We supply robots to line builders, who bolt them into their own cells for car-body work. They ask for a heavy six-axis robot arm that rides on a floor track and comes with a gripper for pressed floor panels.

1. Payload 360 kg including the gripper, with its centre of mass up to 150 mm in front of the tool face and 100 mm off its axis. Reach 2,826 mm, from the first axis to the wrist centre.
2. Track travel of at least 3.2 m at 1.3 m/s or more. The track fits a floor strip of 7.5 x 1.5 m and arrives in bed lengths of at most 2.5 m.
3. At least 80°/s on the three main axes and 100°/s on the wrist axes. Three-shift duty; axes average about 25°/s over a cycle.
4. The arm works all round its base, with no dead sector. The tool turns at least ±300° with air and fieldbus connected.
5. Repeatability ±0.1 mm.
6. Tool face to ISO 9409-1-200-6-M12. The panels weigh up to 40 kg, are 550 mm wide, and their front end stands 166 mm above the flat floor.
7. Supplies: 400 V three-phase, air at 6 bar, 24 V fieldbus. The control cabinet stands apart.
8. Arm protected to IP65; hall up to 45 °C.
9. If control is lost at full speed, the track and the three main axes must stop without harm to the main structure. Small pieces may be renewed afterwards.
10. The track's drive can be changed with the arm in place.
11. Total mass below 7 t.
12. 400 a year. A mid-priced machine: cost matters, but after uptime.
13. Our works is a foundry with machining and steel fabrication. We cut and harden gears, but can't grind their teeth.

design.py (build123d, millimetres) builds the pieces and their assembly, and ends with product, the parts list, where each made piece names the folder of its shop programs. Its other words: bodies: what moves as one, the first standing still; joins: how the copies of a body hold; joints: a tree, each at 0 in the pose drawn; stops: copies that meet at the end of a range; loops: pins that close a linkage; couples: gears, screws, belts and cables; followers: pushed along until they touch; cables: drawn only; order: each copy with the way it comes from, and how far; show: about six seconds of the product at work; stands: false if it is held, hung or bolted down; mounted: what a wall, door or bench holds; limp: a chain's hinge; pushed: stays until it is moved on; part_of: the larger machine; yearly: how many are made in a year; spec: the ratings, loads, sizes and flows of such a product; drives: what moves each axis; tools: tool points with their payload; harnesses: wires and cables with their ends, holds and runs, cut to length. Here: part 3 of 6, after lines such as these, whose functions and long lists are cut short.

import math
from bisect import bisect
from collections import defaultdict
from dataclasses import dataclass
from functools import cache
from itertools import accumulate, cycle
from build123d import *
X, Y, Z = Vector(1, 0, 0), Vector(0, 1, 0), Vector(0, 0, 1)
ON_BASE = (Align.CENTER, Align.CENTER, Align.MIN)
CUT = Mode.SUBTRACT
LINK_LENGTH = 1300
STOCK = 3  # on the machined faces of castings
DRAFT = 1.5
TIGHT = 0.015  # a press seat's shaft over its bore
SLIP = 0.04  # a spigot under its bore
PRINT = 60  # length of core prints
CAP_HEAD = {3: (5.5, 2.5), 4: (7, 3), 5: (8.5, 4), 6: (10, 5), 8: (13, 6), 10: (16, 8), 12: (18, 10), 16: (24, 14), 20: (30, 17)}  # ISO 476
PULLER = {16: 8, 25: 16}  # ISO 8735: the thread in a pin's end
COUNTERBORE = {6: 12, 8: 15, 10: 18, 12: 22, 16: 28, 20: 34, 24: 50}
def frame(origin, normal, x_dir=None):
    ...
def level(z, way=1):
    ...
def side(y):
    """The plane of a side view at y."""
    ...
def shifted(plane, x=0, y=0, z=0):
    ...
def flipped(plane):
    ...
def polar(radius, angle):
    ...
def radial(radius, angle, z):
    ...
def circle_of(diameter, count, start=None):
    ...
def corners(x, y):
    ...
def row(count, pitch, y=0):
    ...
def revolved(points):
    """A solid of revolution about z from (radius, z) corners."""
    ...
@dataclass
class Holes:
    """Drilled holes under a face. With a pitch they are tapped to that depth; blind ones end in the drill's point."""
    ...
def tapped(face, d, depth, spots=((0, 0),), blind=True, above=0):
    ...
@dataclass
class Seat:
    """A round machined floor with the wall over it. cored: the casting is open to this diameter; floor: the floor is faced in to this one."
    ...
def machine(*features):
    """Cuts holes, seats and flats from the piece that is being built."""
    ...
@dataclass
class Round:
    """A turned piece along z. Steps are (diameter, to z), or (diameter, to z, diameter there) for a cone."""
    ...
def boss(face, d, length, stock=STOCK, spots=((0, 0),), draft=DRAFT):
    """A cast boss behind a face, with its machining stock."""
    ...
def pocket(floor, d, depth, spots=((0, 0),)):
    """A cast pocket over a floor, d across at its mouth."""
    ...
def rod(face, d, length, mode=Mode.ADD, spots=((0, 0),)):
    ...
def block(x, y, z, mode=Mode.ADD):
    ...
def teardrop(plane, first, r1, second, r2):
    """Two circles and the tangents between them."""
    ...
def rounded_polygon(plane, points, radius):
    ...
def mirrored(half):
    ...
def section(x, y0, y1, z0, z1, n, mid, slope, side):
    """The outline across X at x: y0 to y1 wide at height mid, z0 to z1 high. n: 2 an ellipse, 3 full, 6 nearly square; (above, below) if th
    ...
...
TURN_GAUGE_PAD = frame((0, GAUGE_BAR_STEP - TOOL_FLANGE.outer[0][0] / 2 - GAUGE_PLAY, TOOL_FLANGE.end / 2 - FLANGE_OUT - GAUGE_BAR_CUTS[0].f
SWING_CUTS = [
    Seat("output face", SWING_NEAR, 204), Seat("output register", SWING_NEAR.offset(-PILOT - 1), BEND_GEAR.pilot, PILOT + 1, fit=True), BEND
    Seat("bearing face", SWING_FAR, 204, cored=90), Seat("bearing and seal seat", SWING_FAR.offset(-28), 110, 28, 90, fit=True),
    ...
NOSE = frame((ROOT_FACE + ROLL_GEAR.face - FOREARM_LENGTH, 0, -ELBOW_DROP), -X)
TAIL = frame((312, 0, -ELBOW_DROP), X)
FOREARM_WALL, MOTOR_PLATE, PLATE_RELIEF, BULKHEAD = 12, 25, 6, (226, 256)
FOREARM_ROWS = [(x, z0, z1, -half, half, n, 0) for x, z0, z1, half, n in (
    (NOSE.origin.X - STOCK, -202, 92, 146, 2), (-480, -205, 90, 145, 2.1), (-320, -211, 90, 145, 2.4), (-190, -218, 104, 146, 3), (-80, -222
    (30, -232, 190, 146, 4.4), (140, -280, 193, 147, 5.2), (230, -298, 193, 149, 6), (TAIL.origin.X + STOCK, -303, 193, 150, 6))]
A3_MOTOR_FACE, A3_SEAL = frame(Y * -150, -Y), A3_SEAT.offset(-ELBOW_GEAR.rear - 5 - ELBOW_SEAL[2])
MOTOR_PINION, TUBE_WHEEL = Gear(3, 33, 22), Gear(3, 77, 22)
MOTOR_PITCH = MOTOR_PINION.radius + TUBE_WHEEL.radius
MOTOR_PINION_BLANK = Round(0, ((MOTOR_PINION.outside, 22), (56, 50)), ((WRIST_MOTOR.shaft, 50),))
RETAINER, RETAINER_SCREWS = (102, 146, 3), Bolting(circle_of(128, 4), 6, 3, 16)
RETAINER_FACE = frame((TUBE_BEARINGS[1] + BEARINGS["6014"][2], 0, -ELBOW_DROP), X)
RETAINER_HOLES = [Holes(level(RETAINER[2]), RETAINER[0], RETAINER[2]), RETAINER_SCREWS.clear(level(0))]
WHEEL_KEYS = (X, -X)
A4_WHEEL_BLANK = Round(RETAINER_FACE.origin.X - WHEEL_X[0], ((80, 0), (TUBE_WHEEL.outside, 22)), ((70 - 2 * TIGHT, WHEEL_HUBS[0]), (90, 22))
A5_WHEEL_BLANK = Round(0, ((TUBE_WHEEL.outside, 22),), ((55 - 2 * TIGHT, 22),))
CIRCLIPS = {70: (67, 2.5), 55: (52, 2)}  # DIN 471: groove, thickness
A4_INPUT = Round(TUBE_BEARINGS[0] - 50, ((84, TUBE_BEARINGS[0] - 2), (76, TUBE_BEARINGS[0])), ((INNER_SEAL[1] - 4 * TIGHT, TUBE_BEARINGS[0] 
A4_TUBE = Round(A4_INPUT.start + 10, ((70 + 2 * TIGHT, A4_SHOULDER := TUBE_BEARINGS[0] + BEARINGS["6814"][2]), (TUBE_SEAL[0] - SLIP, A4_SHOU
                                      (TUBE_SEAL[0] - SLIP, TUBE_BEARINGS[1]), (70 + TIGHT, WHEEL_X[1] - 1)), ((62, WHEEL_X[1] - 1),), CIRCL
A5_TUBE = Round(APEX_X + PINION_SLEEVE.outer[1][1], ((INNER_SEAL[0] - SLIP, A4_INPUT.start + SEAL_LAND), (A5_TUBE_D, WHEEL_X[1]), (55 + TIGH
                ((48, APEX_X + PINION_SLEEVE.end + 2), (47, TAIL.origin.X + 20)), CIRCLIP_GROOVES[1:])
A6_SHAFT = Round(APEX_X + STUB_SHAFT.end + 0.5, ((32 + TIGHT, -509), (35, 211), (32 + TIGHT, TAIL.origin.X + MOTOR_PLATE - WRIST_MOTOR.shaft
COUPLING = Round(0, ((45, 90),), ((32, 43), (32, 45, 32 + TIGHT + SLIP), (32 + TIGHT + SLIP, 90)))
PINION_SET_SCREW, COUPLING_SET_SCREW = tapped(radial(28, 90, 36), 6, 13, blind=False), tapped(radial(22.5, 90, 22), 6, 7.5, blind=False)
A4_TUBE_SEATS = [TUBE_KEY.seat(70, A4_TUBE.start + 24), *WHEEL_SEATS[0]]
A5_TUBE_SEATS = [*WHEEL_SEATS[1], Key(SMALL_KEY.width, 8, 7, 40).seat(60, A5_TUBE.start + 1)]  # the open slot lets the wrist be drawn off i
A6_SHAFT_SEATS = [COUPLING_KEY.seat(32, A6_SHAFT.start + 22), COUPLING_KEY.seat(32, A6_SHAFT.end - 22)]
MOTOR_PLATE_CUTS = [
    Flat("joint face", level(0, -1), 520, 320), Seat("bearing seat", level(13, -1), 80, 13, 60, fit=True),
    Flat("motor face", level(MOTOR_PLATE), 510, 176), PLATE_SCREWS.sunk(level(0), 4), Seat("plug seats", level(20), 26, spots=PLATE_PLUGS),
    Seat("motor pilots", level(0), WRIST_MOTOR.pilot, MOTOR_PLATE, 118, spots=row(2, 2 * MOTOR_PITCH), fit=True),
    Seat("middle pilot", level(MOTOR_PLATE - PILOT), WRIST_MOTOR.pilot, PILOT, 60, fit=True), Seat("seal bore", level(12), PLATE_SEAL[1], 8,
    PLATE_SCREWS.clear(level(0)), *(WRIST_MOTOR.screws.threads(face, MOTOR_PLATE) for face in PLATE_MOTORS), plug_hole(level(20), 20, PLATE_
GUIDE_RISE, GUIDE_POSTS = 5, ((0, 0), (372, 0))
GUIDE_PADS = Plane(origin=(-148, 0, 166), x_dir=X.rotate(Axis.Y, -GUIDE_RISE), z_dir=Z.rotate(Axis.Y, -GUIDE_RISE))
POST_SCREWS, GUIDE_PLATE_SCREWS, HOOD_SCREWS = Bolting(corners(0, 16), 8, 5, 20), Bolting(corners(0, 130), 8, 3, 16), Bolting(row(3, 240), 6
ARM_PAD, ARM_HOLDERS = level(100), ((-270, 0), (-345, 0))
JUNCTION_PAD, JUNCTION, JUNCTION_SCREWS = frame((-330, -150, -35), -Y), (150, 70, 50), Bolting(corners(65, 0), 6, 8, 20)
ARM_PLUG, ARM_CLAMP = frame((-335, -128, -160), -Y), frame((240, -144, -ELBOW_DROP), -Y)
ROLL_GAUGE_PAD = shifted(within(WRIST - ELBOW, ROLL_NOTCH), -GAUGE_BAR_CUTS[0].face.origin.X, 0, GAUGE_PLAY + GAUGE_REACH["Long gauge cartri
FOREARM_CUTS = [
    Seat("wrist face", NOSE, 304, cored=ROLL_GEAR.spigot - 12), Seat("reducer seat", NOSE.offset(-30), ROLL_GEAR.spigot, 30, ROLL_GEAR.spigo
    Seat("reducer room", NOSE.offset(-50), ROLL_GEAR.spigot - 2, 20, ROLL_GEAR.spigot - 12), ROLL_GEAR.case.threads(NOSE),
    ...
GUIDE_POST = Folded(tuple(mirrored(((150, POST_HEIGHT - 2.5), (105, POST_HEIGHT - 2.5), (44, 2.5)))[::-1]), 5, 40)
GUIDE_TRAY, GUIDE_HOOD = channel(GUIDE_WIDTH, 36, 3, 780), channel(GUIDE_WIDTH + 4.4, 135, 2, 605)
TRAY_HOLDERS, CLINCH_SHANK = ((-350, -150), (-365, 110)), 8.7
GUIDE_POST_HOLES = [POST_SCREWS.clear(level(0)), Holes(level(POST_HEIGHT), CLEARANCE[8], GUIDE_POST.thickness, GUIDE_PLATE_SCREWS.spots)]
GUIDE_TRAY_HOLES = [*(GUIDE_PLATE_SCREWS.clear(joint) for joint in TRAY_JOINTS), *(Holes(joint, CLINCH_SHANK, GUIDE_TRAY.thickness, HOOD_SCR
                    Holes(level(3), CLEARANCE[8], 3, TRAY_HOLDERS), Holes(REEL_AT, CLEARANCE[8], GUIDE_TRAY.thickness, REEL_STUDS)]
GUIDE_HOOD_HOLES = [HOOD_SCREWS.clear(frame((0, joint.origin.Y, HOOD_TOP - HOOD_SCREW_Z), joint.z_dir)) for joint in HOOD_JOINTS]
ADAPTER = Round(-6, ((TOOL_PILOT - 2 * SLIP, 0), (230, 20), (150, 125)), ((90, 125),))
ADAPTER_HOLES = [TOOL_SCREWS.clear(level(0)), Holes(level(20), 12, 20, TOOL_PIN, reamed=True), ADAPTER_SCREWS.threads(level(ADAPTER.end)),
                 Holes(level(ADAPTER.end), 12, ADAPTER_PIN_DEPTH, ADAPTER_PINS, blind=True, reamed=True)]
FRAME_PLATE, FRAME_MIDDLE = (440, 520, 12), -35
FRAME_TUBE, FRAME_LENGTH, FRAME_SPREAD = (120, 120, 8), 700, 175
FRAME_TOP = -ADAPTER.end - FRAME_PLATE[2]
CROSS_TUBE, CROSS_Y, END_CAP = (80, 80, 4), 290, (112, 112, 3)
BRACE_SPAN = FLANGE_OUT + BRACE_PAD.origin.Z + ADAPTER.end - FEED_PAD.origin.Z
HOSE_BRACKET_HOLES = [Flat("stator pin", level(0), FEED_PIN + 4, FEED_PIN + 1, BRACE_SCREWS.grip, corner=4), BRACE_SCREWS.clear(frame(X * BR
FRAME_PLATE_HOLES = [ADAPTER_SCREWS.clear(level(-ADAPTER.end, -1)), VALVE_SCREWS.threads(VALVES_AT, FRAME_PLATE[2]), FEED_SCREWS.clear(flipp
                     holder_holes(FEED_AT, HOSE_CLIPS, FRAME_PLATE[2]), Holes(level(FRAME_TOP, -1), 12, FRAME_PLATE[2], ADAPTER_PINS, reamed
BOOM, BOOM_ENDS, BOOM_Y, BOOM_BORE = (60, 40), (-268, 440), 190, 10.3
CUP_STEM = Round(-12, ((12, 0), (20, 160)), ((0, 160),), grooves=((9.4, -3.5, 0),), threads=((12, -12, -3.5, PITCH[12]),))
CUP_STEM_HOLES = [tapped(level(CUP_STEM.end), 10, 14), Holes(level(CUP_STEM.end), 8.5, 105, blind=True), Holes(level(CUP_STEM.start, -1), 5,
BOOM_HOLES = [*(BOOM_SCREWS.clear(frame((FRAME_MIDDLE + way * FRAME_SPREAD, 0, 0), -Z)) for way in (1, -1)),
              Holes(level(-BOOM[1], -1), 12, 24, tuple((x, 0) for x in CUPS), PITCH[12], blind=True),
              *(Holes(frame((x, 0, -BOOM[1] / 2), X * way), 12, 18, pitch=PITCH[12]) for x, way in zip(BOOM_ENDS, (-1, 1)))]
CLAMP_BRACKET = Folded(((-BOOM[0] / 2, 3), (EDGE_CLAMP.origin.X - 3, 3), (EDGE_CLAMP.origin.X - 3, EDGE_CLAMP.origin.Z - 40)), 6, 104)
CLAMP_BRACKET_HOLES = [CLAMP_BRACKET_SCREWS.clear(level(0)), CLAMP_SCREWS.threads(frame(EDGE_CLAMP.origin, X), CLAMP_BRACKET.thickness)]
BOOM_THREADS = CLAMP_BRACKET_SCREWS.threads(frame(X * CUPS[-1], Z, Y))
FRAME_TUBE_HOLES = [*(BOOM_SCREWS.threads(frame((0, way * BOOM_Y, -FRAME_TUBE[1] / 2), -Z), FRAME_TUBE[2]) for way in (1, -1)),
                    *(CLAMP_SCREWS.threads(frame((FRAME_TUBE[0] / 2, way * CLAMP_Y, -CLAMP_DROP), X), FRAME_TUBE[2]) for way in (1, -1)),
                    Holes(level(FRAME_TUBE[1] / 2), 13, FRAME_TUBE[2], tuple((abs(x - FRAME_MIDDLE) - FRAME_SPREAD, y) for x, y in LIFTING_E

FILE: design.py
@cache
def base_skin():
    with BuildPart() as skin:
        with BuildSketch(level(STOCK)):
            RectangleRounded(BASE_SQUARE, BASE_SQUARE, 150)
        extrude(amount=BASE_FOOT - STOCK, taper=3)
        with BuildSketch(level(STOCK, -1)):
            with Locations(*corners(0, 445)):
                RectangleRounded(760, 150, 30)
        extrude(amount=2 * STOCK, taper=10)
        ring = DRUM_D / 2 - DRUM_SHEET
        add(revolved([(0, BASE_FOOT), (SKIRT_R, BASE_FOOT), (SKIRT_TOP_R, SKIRT_HIGH + STOCK), (ring + STOCK + 1, SKIRT_HIGH + STOCK), (ring + STOCK, SKIRT_HIGH + 30), (ring - 20, SKIRT_HIGH + 30),
                      (ring - 22, SKIRT_HIGH - 2), (PEDESTAL_R + 24, SKIRT_HIGH - 2), (PEDESTAL_R + 12, SKIRT_HIGH + 12), (PEDESTAL_R, A1_SEAT + STOCK), (0, A1_SEAT + STOCK)]))
        with BuildSketch(level(BASE_FOOT)):
            with Locations((480, 0)):
                RectangleRounded(80, 230, 15)
        extrude(amount=SKIRT_HIGH + STOCK - BASE_FOOT, taper=2)
        boss(level(SKIRT_HIGH), 36, 4, spots=LOW_HOLDERS)
        extrude(buttress_outline(0), POCKET_MOUTH.origin.Z - SKIRT_HIGH + 4, dir=-Z, taper=-DRAFT)
    return skin.part


def buttress_outline(inset):
    return rounded_polygon(flipped(POCKET_MOUTH), [(out - math.copysign(inset, out), along - math.copysign(inset, along)) for along, out in mirrored(BUTTRESS)], 16)


def pocket_half(up):
    """Half the length of the lever's pocket, so far above the pivot."""
    slope = math.radians(LEVER_CRASH) + math.asin((LEVER_HALF - LEVER_FOOT) / LEVER_WAIST)
    return (LEVER_FOOT + 2 + up * math.sin(slope)) / math.cos(slope)


FORK_POCKETS = [radial(SKIRT_R, 45 + 90 * k, 98) for k in range(4)]


@cache
def base_prints():
    with BuildPart() as prints:
        boss(level(STOCK - PRINT, -1), 2 * (SKIRT_R - BASE_WALL) - 4, PRINT, 0)
        boss(level(A1_SEAT + PRINT), MAIN.spigot - 11, PRINT + 30, 0)
        with BuildSketch(level(BASE_FOOT)):
            with PolarLocations(SKIRT_R - 10, 4, 45):
                Rectangle(90, 250)
        extrude(amount=90, taper=2)
        with BuildSketch(POCKET_MOUTH):
            Rectangle(NICHE_WIDTH + 4, 2 * NICHE_END)
        extrude(amount=PRINT, taper=DRAFT)
    return prints.part


@cache
def base_core():
    with BuildPart() as core:
        add(base_prints())
        add(base_skin(), mode=CUT)
        roof = SKIRT_HIGH - 2 - BASE_WALL
        with BuildPart():
            add(revolved([(0, STOCK), (SKIRT_R - BASE_WALL - 1, STOCK), (SKIRT_TOP_R - BASE_WALL, roof), (PEDESTAL_R - 8, roof), (PEDESTAL_R - 16, A1_SEAT - 105), (0, A1_SEAT - 105)]))
            with PolarLocations(370, 8, 22.5):  # ribs
                with Locations((0, 0, 20)):
                    Box(250, 18, roof, align=ON_BASE, mode=CUT)
        boss(level(STOCK - PRINT, -1), 2 * (SKIRT_R - BASE_WALL) - 4, PRINT, 0)
        block((400, 498), (-92, 92), (STOCK, roof - 8))  # under the connector box
        with BuildSketch(*FORK_POCKETS):
            SlotOverall(220, 56, rotation=90)
        extrude(amount=-70)
        boss(level(A1_SEAT + PRINT), MAIN.spigot - 11, PRINT + 30, 0)
        rod(level(A1_SEAT - 86), MAIN.spigot + 4, 57)  # oil room
        low, high, floor = roof - LEVER_Z - 10, 105, -LEVER_FOOT - 6
        with BuildPart():  # the buttress is hollow beside the pocket
            hollow = [(low, 48), (-15, 48), (high, pocket_half(high) + BASE_WALL), (high, NICHE_END), (low, NICHE_END)]
            for way in (1, -1):
                extrude(rounded_polygon(LEVER_PIVOT, [(up, way * along) for up, along in hollow], 0), 85, both=True)
            extrude(buttress_outline(BASE_WALL), A1_SEAT, dir=-Z, mode=Mode.INTERSECT)
        rod(LEVER_PIVOT.offset(-70), 70, 50, CUT)
        top = A1_SEAT + STOCK - LEVER_Z
        ends = mirrored([(pocket_half(floor), floor), (pocket_half(LEVER_WAIST), LEVER_WAIST), (pocket_half(LEVER_WAIST), top)])
        extrude(rounded_polygon(LEVER_PIVOT, [(up, along) for along, up in ends], 0), POCKET_WIDTH / 2, both=True)
        with BuildPart():  # a niche for each crush tube, with room for its folds
            with Locations(*CRUSH_SEATS):
                Box(CRUSH_LENGTH, NICHE_WIDTH, 2 * CRUSH_TUBE[1], align=(Align.MIN, Align.CENTER, Align.MIN))
            split(bisect_by=POCKET_MOUTH, keep=Keep.BOTTOM)
    return core.part


def make_base_frame():
    with BuildPart() as base:
        add(base_skin())
        add(base_core(), mode=CUT)
        machine(*BASE_CUTS)
    return base.part


def pod_outline(y, radius, front, rear, foot):
    """The head round A2, a crowned back down to the rear of the foot, and a straight chin."""
    centre, toe = Vector(HEAD), Vector(front, foot)
    chin = math.degrees(math.atan2((toe - centre).Y, (toe - centre).X) - math.acos(radius / (toe - centre).length))
    on_head = lambda angle: centre + Vector(polar(radius, angle))
    with BuildSketch(side(y)) as outline:
        with BuildLine():
            Line(toe, on_head(chin))
            ThreePointArc(on_head(chin), on_head(150), on_head(POD_CREST))
            TangentArc(on_head(POD_CREST), (rear, foot), tangent=polar(1, POD_CREST - 90))
            Line((rear, foot), toe)
        make_face()
    return outline.sketch


def tail_outline(y, inset):
    x, z = PIVOT
    with BuildSketch(side(y)) as outline:
        with BuildLine():
            crown = ThreePointArc(*(Vector(PIVOT) + Vector(polar(78 - inset, angle)) for angle in (-12, 70, 152)))
            Polyline(crown @ 1, (x - 200 + inset, POD_FOOT - 8 + inset), (x + 20 - inset, POD_FOOT - 8 + inset), crown @ 0)
        make_face()
    return outline.sketch


@cache
def column_skin():
    with BuildPart() as skin:
        rod(level(PLATE_LOW), 2 * PLATE_R, PLATE_TOP - PLATE_LOW)
        with BuildSketch(Plane.YZ):  # the plate thins away from the parting
            Polygon(*mirrored([(0, PLATE_LOW), (PLATE_R + 2, PLATE_LOW + 8.5), (PLATE_R + 2, PLATE_TOP - 8.5), (0, PLATE_TOP)]), align=None)
        extrude(amount=PLATE_R + 2, both=True, mode=Mode.INTERSECT)
        block((-PLATE_R - 2, -95), (0, PLATE_R), (PLATE_SEAT, PLATE_TOP), CUT)  # level for the resolver box and the conduit holders
        with BuildSketch(), Locations(CABLE_SLOT):
            RectangleRounded(190, 112, 30)
        extrude(amount=PLATE_TOP, mode=CUT)
        loft([pod_outline(*sizes[:4], POD_FOOT) for sizes in even([(*sizes, 0, 2, 0) for sizes in POD])[::3]])
        loft([tail_outline(0, 0), tail_outline(PIN_FACE_Y - 8, 8)])
        loft([rounded_polygon(side(y), [(268 + inset, 50 + inset), (415 - inset, 50 + inset), (442 - inset, 195 - inset), (330 + inset, 195 - inset)], 25) for y, inset in ((40, 9), (PIN_FACE_Y, 0))], mode=CUT)
        boss(TAIL_FACE, 110, 12)
        rod(A1_GAUGE.offset(-4), 20, 4)
        pocket(TAIL_FACE.offset(STOCK - PIN_DEPTH), PIN_D - 2 * STOCK, PIN_DEPTH)
        rod(level(-STOCK), MAIN.output_d + 6, MAIN.output.grip + 2 * STOCK)
        boss(A2_SEAT, MAIN.flange_d + 8, A2_SEAT.origin.Y)
        add(stop_lug(shifted(side(LINK_AT.Y - LUG_GAP), *HEAD), A2_STOP_R, A2_LUG))
        add(stop_lug(shifted(side(A2_SEAT.origin.Y - LUG_GAP), *HEAD), A2_STOP_R - 30, A2_LUG))  # ties the lug to the reducer's boss
        boss(shifted(A2_MOTOR_FACE, *polar(280, 223)), 48, -A2_MOTOR_FACE.origin.Y, 0)  # nub under the chin
    return skin.part


@cache
def column_prints():
    with BuildPart() as prints:
        rod(A1_MOTOR_FACE.offset(STOCK), WELL_D, 600)
        with BuildSketch(side(POD[-1][0] + 50)), Locations(WINDOW_AT):
            Ellipse(WINDOW[0] + 2, WINDOW[1] + 2, rotation=WINDOW_LEAN)
        with BuildSketch(side(POD[-1][0] - PRINT)), Locations(WINDOW_AT):
            Ellipse(WINDOW[0] - 2, WINDOW[1] - 2, rotation=WINDOW_LEAN)
        loft()
        boss(A2_SEAT.offset(PRINT), MAIN.spigot - 13, PRINT + MAIN.rear + 7, 0)
        boss(CABLE_EYE.offset(PRINT), 70, PRINT + 30, 0)
        for way, length in ((1, 195), (-1, PRINT)):  # the tail is hollow
            with BuildSketch(Plane.XZ), Locations(PIVOT):
                Circle(54)
            extrude(amount=length, dir=Y * way, taper=DRAFT)
    return prints.part


@cache
def column_core():
    with BuildPart() as core:
        wall = COLUMN_WALL
        loft([pod_outline(min(-wall, y * (1 + wall / POD[-1][0])), radius - wall, front + wall, rear - 2 * wall, PLATE_TOP + 2) for y, radius, front, rear in POD])
        rod(level(0), WELL_D + 2 * wall, 700, CUT)
        rod(flipped(A2_SEAT), 2 * POD[0][1], A2_SEAT.origin.Y - A2_MOTOR_FACE.origin.Y - 12, CUT)
        rod(flipped(A2_MOTOR_FACE.offset(STOCK)), 274, 20, CUT)
        rod(flipped(A1_STOP), STOP_BOSS + 16, STOP_SOCKET + wall, CUT)
        rod(flipped(A1_STOP).offset(2 * wall), STOP_D - 14, STOP_SOCKET - wall)  # the socket is cored from above
        add(column_prints())
        rod(A2_SEAT.offset(-MAIN.rear - 10), SEAL_D + 30, 5 + STOCK, CUT)
    return core.part


def make_rotating_column():
    with BuildPart() as column:
        add(column_skin())
        add(column_core(), mode=CUT)
        machine(*COLUMN_CUTS)
    return column.part


@cache
def link_skin():
    with BuildPart() as skin:
        add(body(LINK_ROWS, start=(-LINK_ROWS[0][0], "z"), end=(LINK_ROWS[-1][0] - LINK_LENGTH, "z"), draft=3.5, at=LINK_PLANE))
        lug = rounded_polygon(side(LINK_PARTING), LINK_LUG, 20)
        with BuildPart():
            extrude(lug, 36, dir=-Y, taper=DRAFT)
            extrude(lug, 10, dir=Y, taper=10)
        for _, face in STOP_PLACES:
            deep = LINK_PARTING - face.origin.Y
            boss(face, STOP_BOSS, deep)
            if (behind := STOP_SOCKET + LINK_WALL - deep) > 0:
                boss(flipped(face.offset(-deep - behind)), STOP_BOSS + 1.5, behind, 0)
            cored = min(deep, STOP_SOCKET) - STOCK
            pocket(face.offset(-cored), STOP_D - 2 * STOCK, cored + STOCK)
        for gear, hub, gauge in zip((MAIN, ELBOW_GEAR), (LOWER_HUB, UPPER_HUB), GAUGE_SEATS):
            boss(frame(hub.origin, -Y), gear.output_d + 4, 26)
            boss(gauge, 36, 26)
        for gear, hub, depth in ((MAIN, LOWER_HUB, 140), (ELBOW_GEAR, UPPER_HUB, 120)):
            pocket(hub.offset(gear.output.grip + STOCK), gear.output_d + (90 if gear is MAIN else 30), depth)
        boss(CRANK_FACE, 86, CRANK_FACE.origin.Y - MAIN.output.grip)
        pocket(CRANK_FACE.offset(STOCK - PIN_DEPTH), PIN_D - 2 * STOCK, PIN_DEPTH)
        pocket(flipped(shifted(LOWER_HUB, CRANK + 9, 0, 44)), 56, 44)
        with BuildSketch(LINK_PADS.offset(-20)):
            with Locations(*LINK_CUTS[-2].spots):
                RectangleRounded(136, 46, 12)
        extrude(amount=20 + STOCK, taper=5)
    return skin.part


@cache
def link_prints():
    with BuildPart() as prints:
        boss(frame((0, 10, CORE_HOLE_AT), -Y), CORE_HOLE - 3, 90, 0)
        boss(frame((0, 310, 0), Y, -X), BACK_HOLE, 140, 0, BACK_HOLES)
    return prints.part


@cache
def link_core():
    with BuildPart() as core:
        inside = [(110, -261, 261, 7, 156, 5, LINK_PARTING), *LINK_ROWS[2:8], (1125, -180, 180, 90, 247, 4, LINK_PARTING)]
        add(body(inside, LINK_WALL, past=0, at=LINK_PLANE))
        rod(LOWER_HUB, MAIN.output_d + 90 + 2 * LINK_WALL, 300, CUT)
        with Locations(LINK_PADS), Locations(*LINK_CUTS[-2].spots):
            Box(120, 36, 60, mode=CUT)
        for _, face in STOP_PLACES:
            rod(flipped(face), STOP_BOSS, STOP_SOCKET + LINK_WALL, CUT)
        with Locations(flipped(STOP_PLACES[0][1])):  # a rib ties this socket to the far wall
            Box(STOP_BOSS + 60, LINK_WALL, LINK_PADS.origin.Y, align=ON_BASE, mode=CUT)
        for gauge in GAUGE_SEATS:
            rod(gauge.offset(-36), 36, 36, CUT)
        add(link_prints())
    return core.part


def make_link_arm():
    with BuildPart() as link:
        add(link_skin())
        add(link_core(), mode=CUT)
        machine(*LINK_CUTS)
    return link.part


@cache
def forearm_skin():
    with BuildPart() as skin:
        add(body(FOREARM_ROWS, at=Plane.XZ))
        ring, seat = ELBOW_GEAR.flange_d / 2, A3_SEAT.origin.Y + STOCK
        barrel = revolved([(0, -seat), (132, -seat), (136, -138), (168, -122), (190, -92), (ring + 2, -50), (ring + 4, 0), (ring, seat), (0, seat)])
        with Locations(frame((0, 0, 0), Y, -Z)):
            add(barrel.fillet(30, [e for e in barrel.edges().filter_by(GeomType.CIRCLE) if -130 < e.center().Z < -10]))
        add(stop_lug(side(A3_SEAT.origin.Y + ELBOW_GEAR.face - A3_STOP_PROUD - LUG_GAP), A3_STOP_R, A3_LUG))  # with its web
        extrude(teardrop(A3_SEAT.offset(-A3_SEAT.origin.Y), polar(150, -sum(A3_LUG) / 2), 70, polar(A3_STOP_R - 12, -sum(A3_LUG) / 2), 42), A3_SEAT.origin.Y - 2, taper=DRAFT)
        pocket(A3_SEAT.offset(-ELBOW_GEAR.rear - 7), ELBOW_GEAR.spigot - 2 * STOCK, ELBOW_GEAR.rear + 7 + STOCK)
        boss(A3_SEAT.offset(-ELBOW_GEAR.rear - 5), SEAL_D + 30, 5)
        boss(ARM_PLUG, 38, 50)
        boss(ROLL_GAUGE_PAD, 20, 14, spots=GAUGE_SCREWS.spots)
        boss(shifted(A3_MOTOR_FACE, 200, -30), 110, 14, 0, draft=10)  # round pad behind the motor
        for way in (1, -1):  # nub under the gear case
            boss(frame((140, way * 40, -281), Y * way), 38, 40, 0)
        with BuildSketch(JUNCTION_PAD.offset(-20)):
            RectangleRounded(JUNCTION[0] + 12, JUNCTION[1] + 8, 12)
        extrude(amount=20 + STOCK, taper=5)
        for pad, length, width, deep in ((shifted(ARM_PAD, -302), 140, 70, 24), (GUIDE_PADS, 56, 86, 60), (shifted(GUIDE_PADS, GUIDE_POSTS[1][0]), 50, 80, 16)):
            with BuildSketch(pad.offset(-deep)):
                RectangleRounded(length, width, 12)
            extrude(amount=deep + STOCK, taper=5)
    return skin.part


@cache
def forearm_prints():
    with BuildPart() as prints:
        rod(NOSE.offset(-60), ROLL_GEAR.spigot - 2 * STOCK, 60 + PRINT)
        with BuildSketch(TAIL.offset(BULKHEAD[1] - 3 - TAIL.origin.X)):  # gear room
            RectangleRounded(450, 250, 70)
        extrude(amount=TAIL.origin.X - BULKHEAD[1] + PRINT)
    return prints.part


@cache
def forearm_core():
    with BuildPart() as core:
        add(body([(NOSE.origin.X + 45, *FOREARM_ROWS[0][1:]), *FOREARM_ROWS[1:-2], (BULKHEAD[0], *FOREARM_ROWS[-2][1:])], FOREARM_WALL, past=0, at=Plane.XZ))
        rod(A3_SEAT.offset(-78), ELBOW_GEAR.flange_d - 6, 100, CUT)
        rod(A3_MOTOR_FACE.offset(-24), 250, 38, CUT)
        rod(A3_MOTOR_FACE.offset(-38), 34, 20, CUT, MAIN_MOTOR.screws.spots)
        for pad, length, width in ((shifted(ARM_PAD, -302), 120, 30), (shifted(GUIDE_PADS, GUIDE_POSTS[1][0]), 30, 60), (JUNCTION_PAD, 156, 26)):  # metal behind the threads
            with Locations(pad):
                Box(length, width, 60, mode=CUT)
        add(forearm_prints())
        rod(RETAINER_FACE.offset(-30), RETAINER[1] + 16, 39, CUT)
        rod(RETAINER_FACE.offset(-35), TUBE_SEAL[1] - 2 * STOCK, 60)
    return core.part


def make_forearm():
    with BuildPart() as forearm:
        add(forearm_skin())
        add(forearm_core(), mode=CUT)
        machine(*FOREARM_CUTS)
    return forearm.part


@cache
def motor_plate_skin():
    with BuildPart() as skin:
        _, z0, z1, y0, y1, n, _ = FOREARM_ROWS[-1]
        half = (z1 - z0) / 2
        loft([Face(LINK_PLANE * section(z, inset - half, half - inset, y0 + inset, y1 - inset, n, 0, math.tan(math.radians(DRAFT)), 0)) for z, inset in ((-STOCK, 0.4), (PLATE_RELIEF, 0), (MOTOR_PLATE - 3, 1))], ruled=True)
        with BuildSketch(level(MOTOR_PLATE - 4)):
            RectangleRounded(484, 160, 14)
        extrude(amount=4 + STOCK, taper=5)
        with BuildSketch(level(-STOCK)):  # relieved inside the joint face
            RectangleRounded(440, 236, 70)
        extrude(amount=PLATE_RELIEF + STOCK, taper=5, mode=CUT)
        boss(level(0, -1), 104, PLATE_RELIEF + 1, draft=5)
        for way in (1, -1):
            pocket(level(PLATE_RELIEF, way), WRIST_MOTOR.pilot - 2 * STOCK, MOTOR_PLATE, row(2, 2 * MOTOR_PITCH))
            pocket(level(PLATE_RELIEF, way), PLATE_SEAL[1] - 2 * STOCK, MOTOR_PLATE)
    return skin.part


def make_motor_plate():
    with BuildPart() as plate:
        add(motor_plate_skin())
        machine(*MOTOR_PLATE_CUTS)
    return plate.part


@cache
def wrist_skin():
    with BuildPart() as skin:
        for cheek in (NEAR_CHEEK, FAR_CHEEK):
            loft([teardrop(side(y), (0, 0), head, (LAY - (tail - cheek[-1][2]) / 2, 0), tail) for y, head, tail in cheek])
        rod(frame(X * (LAY - 30), X, Y), ROOT_D, ROOT_FACE + STOCK - LAY + 30)
        boss(BEND_GAUGE, 28, -BEND_GAUGE.origin.Y, 0)
        pocket(BEND_SEAT.offset(STOCK), BEND_GEAR.flange_d - 5, BEND_SEAT.origin.Y - NEAR_FACE.origin.Y)
        pocket(NEAR_FACE.offset(-68), 44, 68 + STOCK, corners(143, 62)[::3])
    return skin.part


@cache
def wrist_prints():
    with BuildPart() as prints:
        nose = SWING_ROOM / math.cos(math.radians(30))
        slope = math.tan(math.radians(30))
        loft([rounded_polygon(side(y), [(nose, 0), (nose + reach * slope, reach), (-reach, reach), (-reach, -reach), (nose + reach * slope, -reach)], 0) for y, reach in ((-FORK, 165), (0, 169), (FORK, 165))], ruled=True)
        boss(shifted(NEAR_FACE, LAY, 0, PRINT), 89, PRINT + 70, 0)
        boss(FAR_FACE.offset(PRINT), 59, PRINT + 50, 0, ((0, 0), (LAY, 0)))
        rod(frame(X * LAY, X), 94, ROOT_FACE - LAY + PRINT)
    return prints.part


@cache
def wrist_core():
    with BuildPart() as core:
        add(wrist_prints())
        rod(BEND_SEAT.offset(-BEND_GEAR.front - 5), BEND_GEAR.spigot - 2 * STOCK, BEND_GEAR.front + 5 + STOCK)
        rod(frame((LAY, NEAR_FACE.origin.Y + 60, 0), Y), 114, 263)  # room of the mitre gears
        rod(frame(X * LAY, X), 106, 69)
    return core.part


def make_wrist_body():
    with BuildPart() as wrist:
        add(wrist_skin())
        add(wrist_core(), mode=CUT)
        machine(*WRIST_CUTS, *WRIST_HOLES)
    return wrist.part


@cache
def swing_skin():
    with BuildPart() as skin:
        half = SWING_HALF + STOCK
        with BuildSketch():
            Polygon((0, -half), (112, -half), (116, 0), (112, half), (0, half), align=None)
            fillet(vertices().filter_by_position(Axis.X, 100, 114), 18)
        revolve(axis=Axis.Y)
        rod(frame((0, 0, 0), -Z), SWING_D, STOCK - SWING_FOOT.origin.Z)
        boss(BRACE_PAD, BRACE_WIDTH, 24)
        boss(TURN_GAUGE_PAD, 20, 24, spots=GAUGE_SCREWS.spots)
    return skin.part


@cache
def swing_prints():
    with BuildPart() as prints:
        boss(SWING_FAR.offset(PRINT), 94, PRINT + 40, 0)
        rod(SWING_FOOT.offset(STOCK - 55), TURN_GEAR.spigot - 2 * STOCK, 55 + PRINT)
    return prints.part


@cache
def swing_core():
    with BuildPart() as core:
        rod(frame(Y * -76, Y), 196, 154)
        fillet(core.edges().filter_by(GeomType.CIRCLE), 12)
        rod(level(-60, -1), 140, 56)
        rod(level(-100, -1), 64, 70)
        add(swing_prints())
    return core.part


def make_swing_housing():
    with BuildPart() as swing:
        add(swing_skin())
        add(swing_core(), mode=CUT)
        machine(*SWING_CUTS)
    return swing.part

@cache
def cover_skin(cheek):
    _, head, tail = cheek[-1]
    outline = lambda z, inset: teardrop(level(z), (0, 0), head - inset, (LAY, 0), tail - inset)
    with BuildPart() as skin:
        loft([outline(z, inset) for z, inset in ((-STOCK, -0.3), (16, 2.5), (34, 9), (COVER_TOP + STOCK, 24))])
        loft([outline(-STOCK, COVER_RIM), outline(COVER_ROOM + 2, COVER_RIM + 6)], mode=CUT)
        if cheek is NEAR_CHEEK:
            boss(IDLER_SEAT, IDLER_FOOT + 7, 4)
    return skin.part


def make_near_cover():
    with BuildPart() as cover:
        add(cover_skin(NEAR_CHEEK))
        machine(*cover_cuts(NEAR_CHEEK))
    return cover.part


def make_far_cover():
    with BuildPart() as cover:
        add(cover_skin(FAR_CHEEK))
        machine(*cover_cuts(FAR_CHEEK))
    return cover.part


# ================================================================ Turned pieces and gears
def turned(sizes, cuts=()):
    with BuildPart() as piece:
        revolve(sizes.section(), Axis.Z)
        machine(*cuts)
    return piece.part


def toothed(blank, gear, key=None, cuts=(), keys=1):
    with BuildPart() as wheel:
        revolve(blank.section(), Axis.Z)
        with BuildSketch():
            Circle(gear.outside / 2 + 1)
            add(gear.outline(), mode=CUT)
        extrude(amount=gear.width, mode=CUT)
        if key:
            key.way(blank.inner[0][0], blank.start, blank.end, keys)
        machine(*cuts)
    return wheel.part


WHEEL_HOLES = [Holes(level(TUBE_WHEEL.width), 40, TUBE_WHEEL.width, circle_of(150, 6))]


def make_motor_pinion():
    return toothed(MOTOR_PINION_BLANK, MOTOR_PINION, MOTOR_KEY, [PINION_SET_SCREW])


def make_a4_wheel():
    return toothed(A4_WHEEL_BLANK, TUBE_WHEEL, TUBE_KEY, WHEEL_HOLES, len(WHEEL_KEYS))


def make_a5_wheel():
    return toothed(A5_WHEEL_BLANK, TUBE_WHEEL, TUBE_KEY, WHEEL_HOLES, len(WHEEL_KEYS))


def make_cheek_gear():
    return toothed(CHEEK_GEAR_BLANK, CHEEK_GEAR, SMALL_KEY)


def make_idler_gear():
    return toothed(IDLER_BLANK, CHEEK_GEAR)


def make_coupling_sleeve():
    with BuildPart() as sleeve:
        revolve(COUPLING.section(), Axis.Z)
        COUPLING_KEY.way(WRIST_MOTOR.shaft, COUPLING.start, COUPLING.end)
        machine(COUPLING_SET_SCREW)
    return sleeve.part


def make_a4_tube():
    return turned(A4_TUBE, A4_TUBE_SEATS)


def make_a5_tube():
    return turned(A5_TUBE, A5_TUBE_SEATS)


def make_a6_shaft():
    return turned(A6_SHAFT, A6_SHAFT_SEATS)


def make_mitre_shaft():
    return turned(MITRE_SHAFT, MITRE_SHAFT_SEATS)


def make_lay_shaft():
    return turned(LAY_SHAFT, LAY_SHAFT_SEATS)


def make_pinion_sleeve():
    return turned(PINION_SLEEVE, PINION_SLEEVE_SEATS)


def make_stub_shaft():
    return turned(STUB_SHAFT, STUB_SHAFT_SEATS)


def make_small_cartridge():
    return turned(SMALL_CARTRIDGE, SMALL_CARTRIDGE_HOLES)


def make_long_cartridge():
    return turned(LONG_CARTRIDGE, LONG_CARTRIDGE_HOLES)


def make_root_cartridge():
    return turned(ROOT_CARTRIDGE, ROOT_CARTRIDGE_HOLES)


def make_stop_pin():
    return turned(STOP_PIN, STOP_PIN_CUTS + STOP_PIN_HOLES)


def buffer_cuts(buffer):
    return [Holes(level(buffer.end), COUNTERBORE[BUFFER_SCREW.d], buffer.end - BUFFER_SCREW.grip, blind=True, flat=True), Holes(level(BUFFER_SCREW.grip), *BUFFER_SLEEVE[1:])]


def make_stop_buffer():
    return turned(BUFFERS["Stop buffer"], buffer_cuts(BUFFERS["Stop buffer"]))


def make_short_stop_buffer():
    return turned(BUFFERS["Short stop buffer"], buffer_cuts(BUFFERS["Short stop buffer"]))


def make_gauge_post():
    return turned(GAUGE_POST, [GAUGE_POST_HOLE])


def make_idler_pin():
    return turned(IDLER_PIN)


def make_idler_post():
    return turned(IDLER_POST, IDLER_POST_HOLES)


def make_wrist_cap():
    return turned(WRIST_CAP, WRIST_CAP_CUTS)


def make_tool_flange():
    return turned(TOOL_FLANGE, TOOL_FLANGE_CUTS)


def make_barrel():
    return turned(BARREL, BARREL_HOLES)


def make_barrel_cap():
    return turned(BARREL_CAP, BARREL_CAP_HOLES)


def make_piston_rod():
    return turned(PISTON_ROD, ROD_CUTS)


def make_piston():
    return turned(PISTON, PISTON_HOLES)


def make_balancer_pin():
    return turned(BALANCER_PIN, BALANCER_PIN_HOLES)


def make_adapter():
    return turned(ADAPTER, ADAPTER_HOLES)


def make_cup_stem():
    return turned(CUP_STEM, CUP_STEM_HOLES)


# ================================================================ Sections and plates
def hollow_section(plane, sizes):
    width, high, wall = sizes
    with BuildSketch(plane) as tube:
        RectangleRounded(width, high, 2 * wall)
        RectangleRounded(width - 2 * wall, high - 2 * wall, wall, mode=CUT)
    return tube.sketch


def make_track_beam():
    with BuildPart() as beam:
        extrude(hollow_section(Plane.YZ, BEAM), BED_LENGTH / 2, both=True)
        machine(*BEAM_HOLES)
    return beam.part


def make_sleeper():
    with BuildPart() as sleeper:
        extrude(hollow_section(Plane.XZ, SLEEPER), SLEEPER_LENGTH / 2, both=True)
    return sleeper.part


def make_foot_plate():
    with BuildPart() as foot:
        with BuildSketch():
            RectangleRounded(FOOT[0], FOOT[1], 15)
        extrude(amount=FOOT[2])
        machine(*FOOT_HOLES)
    return foot.part


def make_rail_seat():
    return drilled_bar((BED_LENGTH, STRIP_WIDTH, STRIP_HIGH + STRIP_RIB), STRIP_FACES + STRIP_HOLES)


def make_splice_plate():
    return drilled_bar(SPLICE, SPLICE_HOLES)


def make_chain_deck():
    with BuildPart() as deck:
        Box(BED_LENGTH - 2, *DECK_SHEET, align=ON_BASE)
        machine(*DECK_HOLES)
    return deck.part


def drilled_bar(sizes, holes):
    with BuildPart() as bar:
        Box(*sizes, align=ON_BASE)
        machine(*holes)
    return bar.part


def make_stop_pad():
    return drilled_bar(STOP_PAD, STOP_PAD_HOLES)


def make_stop_foot():
    return drilled_bar(STOP_FOOT, STOP_FOOT_HOLES)


def make_stop_post():
    return drilled_bar(POST, POST_HOLES)


def make_stop_lever():
    with BuildPart() as lever:
        extrude(teardrop(Plane.XY, (0, 0), LEVER_FOOT, (LEVER_WAIST, 0), LEVER_HALF), LEVER_THICK, dir=Z)
        block((LEVER_WAIST, LEVER_LENGTH), (-LEVER_HALF, LEVER_HALF), (0, LEVER_THICK))
        fillet(lever.edges().filter_by(Axis.Z).group_by(Axis.X)[-1], 12)
        machine(*LEVER_HOLES)
    return lever.part


def make_crush_tube():
    with BuildPart() as tube:
        extrude(hollow_section(shifted(Plane.YZ, 0, CRUSH_TUBE[1] / 2), CRUSH_TUBE), CRUSH_LENGTH, dir=X)
        machine(*CRUSH_TUBE_HOLES)
    return tube.part


def make_gauge_bar():
    return drilled_bar(GAUGE_BAR, GAUGE_BAR_CUTS)


@cache
def eye_outline():
    with BuildSketch(level(-EYE_WIDTH / 2)) as outline:
        Circle(EYE_R)
        Rectangle(EYE_NECK + STOCK, EYE_NECK_WIDTH, align=(Align.MIN, Align.CENTER))
        fillet(outline.vertices().filter_by_position(Axis.X, 1, EYE_R - 1), 25)
    return outline.sketch


def make_balancer_eye():
    with BuildPart() as eye:
        extrude(eye_outline(), EYE_WIDTH)
        machine(*EYE_CUTS, *EYE_GREASE_WAY)
    return eye.part


@cache
def head_outline():
    return rounded_polygon(level(-HEAD_FACING), mirrored([(37, -77), (77, -37), (77, 60), (HEAD_HALF, 90), (HEAD_HALF, HEAD_TOP)]), 15)


def make_cylinder_head():
    with BuildPart() as head:
        extrude(head_outline(), HEAD_FACING + HEAD_THICK)
        machine(*HEAD_CUTS)
    return head.part


def make_frame_tube():
    with BuildPart() as tube:
        extrude(hollow_section(Plane.XZ, FRAME_TUBE), FRAME_LENGTH / 2, both=True)
        machine(*FRAME_TUBE_HOLES)
    return tube.part


def make_cross_tube():
    with BuildPart() as tube:
        extrude(hollow_section(Plane.YZ, CROSS_TUBE), FRAME_SPREAD - FRAME_TUBE[0] / 2, both=True)
    return tube.part


def end_cap(sizes, corner):
    with BuildPart() as cap:
        with BuildSketch():
            RectangleRounded(*sizes[:2], corner)
        extrude(amount=sizes[2])
    return cap.part


def make_tube_cap():
    return end_cap(END_CAP, 12)


def make_sleeper_cap():
    return end_cap(SLEEPER_CAP, 14)


def make_frame_plate():
    with BuildPart() as plate:
        with BuildSketch(level(FRAME_TOP)), Locations((FRAME_MIDDLE, 0)):
            RectangleRounded(FRAME_PLATE[0], FRAME_PLATE[1], 20)
        extrude(amount=FRAME_PLATE[2])
        machine(*FRAME_PLATE_HOLES)
    return plate.part


def make_boom():
    """An extruded bar whose bore carries the vacuum to the cups."""
    with BuildPart() as boom:
        block(BOOM_ENDS, (-BOOM[0] / 2, BOOM[0] / 2), (-BOOM[1], 0))
        rod(frame((BOOM_ENDS[0], 0, -BOOM[1] / 2), X), BOOM_BORE, BOOM_ENDS[1] - BOOM_ENDS[0], CUT)
        machine(*BOOM_HOLES, BOOM_THREADS)
    return boom.part


# ================================================================ Sheet metal and the board
def folded(strip, plane, holes):
    with BuildPart() as piece:
        extrude(strip.section(plane), strip.width / 2, both=True)
        machine(*holes)
    return piece.part


DUCT_HOLES = [DUCT_SCREWS.clear(level(0))]


def make_cable_duct():
    return folded(DUCT, Plane.YZ, DUCT_HOLES)


def make_bend_guide():
    return folded(BEND_GUIDE, Plane.XZ, BEND_GUIDE_HOLES)


def make_chain_bracket():
    return folded(CHAIN_BRACKET, Plane.XZ, CHAIN_BRACKET_HOLES)


def make_bracket_gusset():
    with BuildPart() as gusset:
        with BuildSketch():
            Polygon((12, 0), (GUSSET[0], 0), (GUSSET[0], 12), (12, GUSSET[1]), (0, GUSSET[1]), (0, 12), align=None)
        extrude(amount=GUSSET[2])
    return gusset.part


def make_clamp_bracket():
    return folded(CLAMP_BRACKET, Plane.XZ, CLAMP_BRACKET_HOLES)


def make_guide_post():
    return folded(GUIDE_POST, Plane.YZ, GUIDE_POST_HOLES)


def make_guide_tray():
    return folded(GUIDE_TRAY, Plane.YZ, GUIDE_TRAY_HOLES)


def make_guide_hood():
    return folded(GUIDE_HOOD, Plane.YZ, GUIDE_HOOD_HOLES)


def make_hose_bracket():
    with BuildPart() as bracket:
        with BuildSketch(), Locations((BRACE_SPAN / 2, 0)):
            RectangleRounded(BRACE_SPAN + 36, BRACE_WIDTH, 12)
        extrude(amount=BRACE_SCREWS.grip)
        machine(*HOSE_BRACKET_HOLES)
    return bracket.part


def make_connector_box():
    with BuildPart() as box:
        PANEL.fold()
        machine(*PANEL_HOLES)
    return box.part


def make_bearing_retainer():
    with BuildPart() as retainer:
        with BuildSketch():
            Circle(RETAINER[1] / 2)
            Rectangle(RETAINER[1] - 6, RETAINER[1] - 6, mode=Mode.INTERSECT)
        extrude(amount=RETAINER[2])
        machine(*RETAINER_HOLES)
    return retainer.part


def make_resolver_box():
    return drilled_bar(RDC_BOX, RDC_BOX_CUTS)


def make_resolver_lid():
    with BuildPart() as lid:
        with BuildSketch():
            RectangleRounded(RDC_BOX[0], RDC_BOX[1], 3)
        extrude(amount=LID_SHEET)
        machine(*RDC_LID_HOLES)
    return lid.part


def make_drum_guard():
    with BuildPart() as guard:
        with BuildSketch(Plane.XZ.rotated((0, 0, -DRUM_SPAN / 2))), Locations((DRUM_D / 2 - DRUM_SHEET, 0)):
            Rectangle(DRUM_SHEET, DRUM_HIGH, align=Align.MIN)
        revolve(axis=Axis.Z, revolution_arc=DRUM_SPAN)
        machine(*(DRUM_SCREWS.clear(radial(DRUM_D / 2 - DRUM_SHEET, angle, DRUM_SCREW_Z), 1) for angle in DRUM_SCREW_ANGLES))
    return guard.part


def make_resolver_board():
    with BuildPart() as board:
        Box(*BOARD, align=ON_BASE)
        machine(Holes(level(BOARD[2]), 3.2, BOARD[2], BOARD_SCREWS.spots))
    return board.part


# ================================================================ Bought parts
def hexagon(plane, across_flats):
    with BuildSketch(plane) as outline:
        RegularPolygon(across_flats / 2, 6, major_radius=False)
    return outline.sketch


def make_screw(d, length):
    with BuildPart() as screw:
        rod(level(-length), d, length)
        if d in CAP_HEAD:
            rod(level(0), CAP_HEAD[d][0], d)
            extrude(hexagon(level(d), CAP_HEAD[d][1]), -0.55 * d, mode=CUT)
        else:
            extrude(hexagon(level(0), 1.5 * d), 0.625 * d)
    return screw.part


def make_dowel(d, length):
    return turned(Round(0, ((d, length),)))


def puller_thread(d, length):
    return tapped(level(length), PULLER[d], 1.5 * PULLER[d])


def make_pull_dowel(d, length):
    """Ground m6, so it is tight in its reamed holes."""
    return turned(Round(0, ((d + TIGHT, length),)), [puller_thread(d, length)])


def make_key(key):
    with BuildPart() as piece:
        with BuildSketch():
            SlotOverall(key.length, key.width)
        extrude(amount=key.height)
    return piece.part


def make_ring(bore, outside, width):
    with BuildPart() as ring:
        rod(level(0), outside, width)
        rod(level(0), bore, width, CUT)
    return ring.part


def make_circlip(size):
    groove, thick = CIRCLIPS[size]
    with BuildPart() as clip:
        with BuildSketch():
            with Locations((1.2, 0)):
                Circle(groove / 2 + 5)
            with Locations(*((-groove / 2 - 3.5, y) for y in (5, -5))):
                Circle(4)
                Circle(1.3, mode=CUT)
            Circle(groove / 2, mode=CUT)
            Rectangle(size, 3, align=(Align.MAX, Align.CENTER), mode=CUT)
        extrude(amount=thick)
    return clip.part


def make_bearing_ring(size, outer):
    bore, outside, width, _ = BEARINGS[size]
    race = bore + 0.32 * (outside - bore)
    track = lambda play: ((race + play, width / 3 - play / 2), (race + 2 + play, 2 * width / 3 + play / 2), (race + play, width))
    with BuildPart() as ring:
        rod(level(0), outside if outer else race, width)
        z = 0
        for d, to in track(0.06 * outer):
            rod(level(z), d, to - z, CUT if outer else Mode.ADD)
            z = to
        rod(level(0), bore, width, CUT)
    return ring.part


def make_oring(bore, cord):
    with BuildPart() as ring:
        Torus((bore + cord) / 2, cord / 2)
    return ring.part


def motor_inside(motor):
    """Diameter, from and to of the rotor's pack, the brake and the resolver."""
    return [(round(motor.across * d), -round(motor.length * a), -round(motor.length * b)) for d, a, b in ((0.5, 0.6, 0.12), (0.7, 0.8, 0.66), (0.35, 0.93, 0.85))]


def make_motor_stator(motor):
    back = round(0.84 * motor.length) if motor is MAIN_MOTOR else motor.length - 10
    with BuildPart() as stator:
        with BuildSketch():
            RectangleRounded(motor.flange, motor.flange, 14)
        extrude(amount=-motor.screws.grip)
        for z0, z1, less in ((motor.screws.grip, 45, 0), (45, back - 70, 8), (back - 70, back, 0)):  # end shield, stator, brake housing
            with BuildSketch(level(-z0)) as outline:
                Rectangle(motor.across - less, motor.across - less)
                chamfer(outline.vertices(), motor.across / 4)
                with Locations(*motor.screws.spots):
                    Circle(1.3 * motor.screws.d, mode=CUT)
            extrude(amount=z0 - z1)
        rod(level(-motor.length), 0.8 * motor.across if motor is MAIN_MOTOR else 44, motor.length - back)
        chamfer(stator.edges().sort_by(Axis.Z)[0], 5)
        rod(level(0), motor.pilot - SLIP, PILOT - 1)
        for z, plug in zip(motor.sockets, motor.plugs):
            rod(frame((motor.across / 2 - 6, 0, -z), X), MOTOR_SOCKETS[plug], motor.socket_height + 6)
        rod(level(6 - motor.length), motor.shaft + 0.06, motor.length, CUT)
        for k, (d, z0, z1) in enumerate(motor_inside(motor)):
            play = 0 if k else 0.1
            rod(level(z0 - play), d + 10 * play, z1 - z0 + 2 * play, CUT)
        machine(motor.screws.clear(level(0, -1)))
    return stator.part


def shaft_threads(motor):
    return [DRAW_BOLT.threads(SHAFT_END)] if motor is MAIN_MOTOR else []


def make_motor_rotor(motor):
    d, z0, z1 = motor_inside(motor)[0]
    return turned(Round(10 - motor.length, ((motor.shaft, z0), (d, z1), (motor.shaft, PILOT), (motor.shaft + TIGHT, motor.shaft_length))), [MOTOR_KEY.seat(motor.shaft, MOTOR_KEY_AT), *shaft_threads(motor)])


def make_motor_ring(motor, which):
    d, z0, z1 = motor_inside(motor)[which]
    return turned(Round(z0, ((d, z1),), ((motor.shaft + 1, z1),)))


def oring_z(gear):
    return gear.flange + ORING_AT if gear is BEND_GEAR else -ORING_AT


def case_notches(gear):
    """The zero notches of A2 and A3 in the spigot, and that of A1 in its end."""
    beside = lambda angle: notch(radial(gear.spigot / 2, angle, gear.face - GAUGE_POST_HOLE.face.origin.Z))
    end = notch(frame((A1_GAUGE.origin.X, A1_GAUGE.origin.Y, gear.flange + gear.front), Z))
    return [beside(-90), end] if gear is MAIN else [beside(90)] if gear is ELBOW_GEAR else []


def case_plugs(gear):
    """Fill and drain holes in the rim of the flange. With the forearm level, A4 is filled from the top until its far side plug runs over"""
    angles = (90, 270) if gear in (MAIN, ELBOW_GEAR) else (0, 102, 180) if gear is ROLL_GEAR else (18,) if gear is TURN_GEAR else ()
    return [plug_hole(radial(gear.flange_d / 2 - 1, angle, gear.flange / 2), PLUG_LENGTH + 3, blind=True) for angle in angles]


def make_reducer_case(gear):
    spigot, end = gear.spigot - SLIP, gear.flange + gear.front
    tail = ((gear.spigot - 4, -28),) if gear.rear > 30 else ()
    sizes = Round(-gear.rear, (*tail, (spigot, 0), (gear.flange_d, gear.flange), (spigot, end)), ((gear.output_d + 0.08, -0.05), (gear.output_d - 12, gear.flange + 0.05), (gear.output_d + 0.08, end)),
                  grooves=((gear.spigot - 5, oring_z(gear) - 2, oring_z(gear) + 2),))
    ways = [cut for plug in case_plugs(gear) for cut in (Seat("plug seat", plug.face, 22.5, 2), Holes(plug.face, 6, (gear.flange_d - gear.output_d) / 2 + 8))]
    return turned(sizes, [gear.case.clear(level(0)), *case_notches(gear), *case_plugs(gear), *ways])


def oil_ways(gear):
    """Oil passes between the cranks and discs, which are drawn as one body with a few holes"""
    if gear is MAIN:
        return [Holes(level(gear.face + PILOT), 30, gear.face + PILOT + gear.rear, circle_of(180, 3))]
    return [Holes(radial(gear.output_d / 2, angle, gear.flange / 2), 12, gear.output_d) for angle in (0, 90) if gear is ROLL_GEAR]

def make_reducer_output(gear):
    sizes = Round(2 - gear.rear, ((gear.output_d, -0.1), (gear.output_d - 13, gear.flange + 0.1), (gear.output_d, gear.face), (gear.pilot - SLIP, gear.face + PILOT)), (*gear.seats, (gear.bore, gear.face + PILOT)))
    joint = level(gear.face, -1)
    screws = [gear.output.clear(joint), gear.output.sunk(joint, 30)] if gear.through else [gear.output.threads(level(gear.face))]
    return turned(sizes, [*screws, *oil_ways(gear)])


def make_input_gear(length, stem=INPUT_HUB):
    """The reducer's input gear, on the shaft of a main motor. That of A3 is slim, and comes out past the wrist's tubes."""
    hub = MAIN_MOTOR.shaft_length + DRAW_BOLT.grip
    steps = ((INPUT_HUB, hub), (stem, length)) if stem < INPUT_HUB else ((INPUT_HUB, length),)
    with BuildPart() as gear:
        revolve(Round(INPUT_GAP, steps, ((MAIN_MOTOR.shaft, MAIN_MOTOR.shaft_length), (0, length))).section(), Axis.Z)
        MOTOR_KEY.way(MAIN_MOTOR.shaft, INPUT_GAP, MAIN_MOTOR.shaft_length)
        machine(DRAW_BOLT.clear(SHAFT_END), DRAW_BOLT.sunk(SHAFT_END, length, 19))
    return gear.part


def make_input_ring(bore, outside, length, key):
    with BuildPart() as gear:
        revolve(Round(0, ((outside, length),), ((bore, length),)).section(), Axis.Z)
        key.way(bore, 0, length)
    return gear.part


A5_INPUT_SEAT = SMALL_KEY.seat(20, GEAR_GAP + 10)


def make_a4_input():
    """Its keyway stops short of the seal."""
    with BuildPart() as gear:
        revolve(A4_INPUT.section(), Axis.Z)
        TUBE_KEY.way(70, A4_TUBE.start + 12, A4_INPUT.end)
    return gear.part


def make_a5_input():
    return turned(A5_INPUT, [A5_INPUT_SEAT])


def make_mitre_gear(sizes):
    """The apex is the origin. The teeth end at the pitch cone"""
    teeth, face, bore, hub, collar, mount = sizes
    heel = 1.5 * teeth
    toe = heel - face * math.sqrt(0.5)
    with BuildPart() as gear:
        add(revolved([(bore / 2, toe + 3), (toe - 3, toe + 3), (toe - 0.2, toe + 0.2), (heel - 0.2, heel + 0.2), (heel - 6, heel + 6), (hub / 2, heel + 6),
                      (hub / 2, mount - 2), (collar / 2, mount - 2), (collar / 2, mount), (bore / 2, mount)]))
        with PolarLocations(0, teeth), Locations(frame(((toe + heel) / 2, 0, (toe + heel) / 2), (1, 0, 1), Y)):
            Box(3.2, 6, face + 2, mode=CUT)
        (SMALL_KEY if bore == 20 else TUBE_KEY).way(bore, 0, mount)
    return gear.part


def make_rail():
    with BuildPart() as rail:
        block((-RAIL_LENGTH / 2, RAIL_LENGTH / 2), (RAIL_EDGE - RAIL_WIDTH - STRIP_Y, RAIL_EDGE - STRIP_Y), (0, RAIL_HIGH))
        machine(RAIL_SCREWS.clear(level(0)), RAIL_SCREWS.sunk(level(0), RAIL_HIGH))
    return rail.part


def make_rack():
    module, line, slope = TRACK_PINION.module, RACK_LINE - STRIP_Y, math.tan(math.radians(20))
    tooth = [(-1, 1.25 * module), (-1, -module), (1, -module), (1, 1.25 * module)]
    teeth = [(x + way * (RACK_PITCH / 4 - 0.05 + y * slope), line + y) for x, _ in row(round(RAIL_LENGTH / RACK_PITCH), RACK_PITCH) for way, y in tooth]
    with BuildPart() as rack:
        with BuildSketch():
            Polygon(*teeth, *mirrored([(RAIL_LENGTH / 2, line + 1.25 * module), (RAIL_LENGTH / 2, RACK_BACK - STRIP_Y)]), align=None)
        extrude(amount=RACK_HIGH)
        machine(RACK_SCREWS.clear(level(0)), RACK_SCREWS.sunk(level(0), RACK_HIGH))
    return rack.part


def make_track_pinion():
    return toothed(PINION_BLANK, TRACK_PINION, PINION_KEY)


GEARBOX_INLET = frame((-GEARBOX / 2, 0, -DRIVE_AXIS), -X, -Y)
CROWN_WHEEL = (150, -DRIVE_AXIS - INPUT_HUB / 2 - 20.1, -DRIVE_AXIS - INPUT_HUB / 2 - 0.1)
PINION_SEAT, PINION_THREAD = PINION_KEY.seat(PINION_SHAFT, PINION_Z + (PINION_BLANK.end + 1) / 2), PINION_SCREW.threads(level(PINION_Z + 1, -1))


def make_gearbox_housing():
    with BuildPart() as housing:
        block((-GEARBOX / 2, GEARBOX / 2), (-GEARBOX / 2, GEARBOX / 2), (-GEARBOX_HIGH, 0))
        fillet(housing.edges().filter_by(Axis.X), 8)
        block((-GEARBOX / 2, GEARBOX / 2), (-GEARBOX_FLANGE / 2, GEARBOX_FLANGE / 2), (-GEARBOX_SCREWS.grip, 0))
        rod(level(CROWN_WHEEL[1] - 0.1), CROWN_WHEEL[0] + 2, 20.2, CUT)
        rod(level(-GEARBOX_HIGH), PINION_SHAFT + 10.06, GEARBOX_HIGH + CROWN_WHEEL[1], CUT)
        rod(flipped(GEARBOX_INLET), INPUT_HUB + 2, 106, CUT)
        machine(*motor_seat(MAIN_MOTOR, GEARBOX_INLET), GEARBOX_SCREWS.clear(level(0, -1)), Holes(level(0), GEARBOX_PINS.d, GEARBOX_SCREWS.grip, GEARBOX_PINS.spots))
    return housing.part


def make_gearbox_output():
    return turned(Round(PINION_Z + 1, ((PINION_SHAFT + TIGHT, PINION_Z + PINION_BLANK.end), (PINION_SHAFT + 10, CROWN_WHEEL[1]), (CROWN_WHEEL[0], CROWN_WHEEL[2]))), [PINION_SEAT, PINION_THREAD])


def make_cam_roller(roller):
    """Ring and stud are drawn as one"""
    collar = ((roller.seat, 22),) if roller.seat > roller.stud else ()
    return turned(Round(-roller.width - 2, ((roller.stud + 15, -roller.width - 1), (roller.ring, -1), (roller.stud + 15, 0), *collar, (roller.stud, roller.length))))


def make_nut(d, across_flats, high):
    with BuildPart() as nut:
        extrude(hexagon(level(0), across_flats), high)
        rod(level(0), d, high, CUT)
    return nut.part


def make_clinch_nut():
    with BuildPart() as nut:
        rod(level(0), 11, 4)
        rod(level(-0.9), CLINCH_SHANK, 0.9)
        rod(level(-0.9), HOOD_SCREWS.d, 4.9, CUT)
    return nut.part


def make_set_screw(length):
    with BuildPart() as screw:
        rod(level(-length), 6, length)
        extrude(hexagon(level(0), 3), -2.5, mode=CUT)
    return screw.part
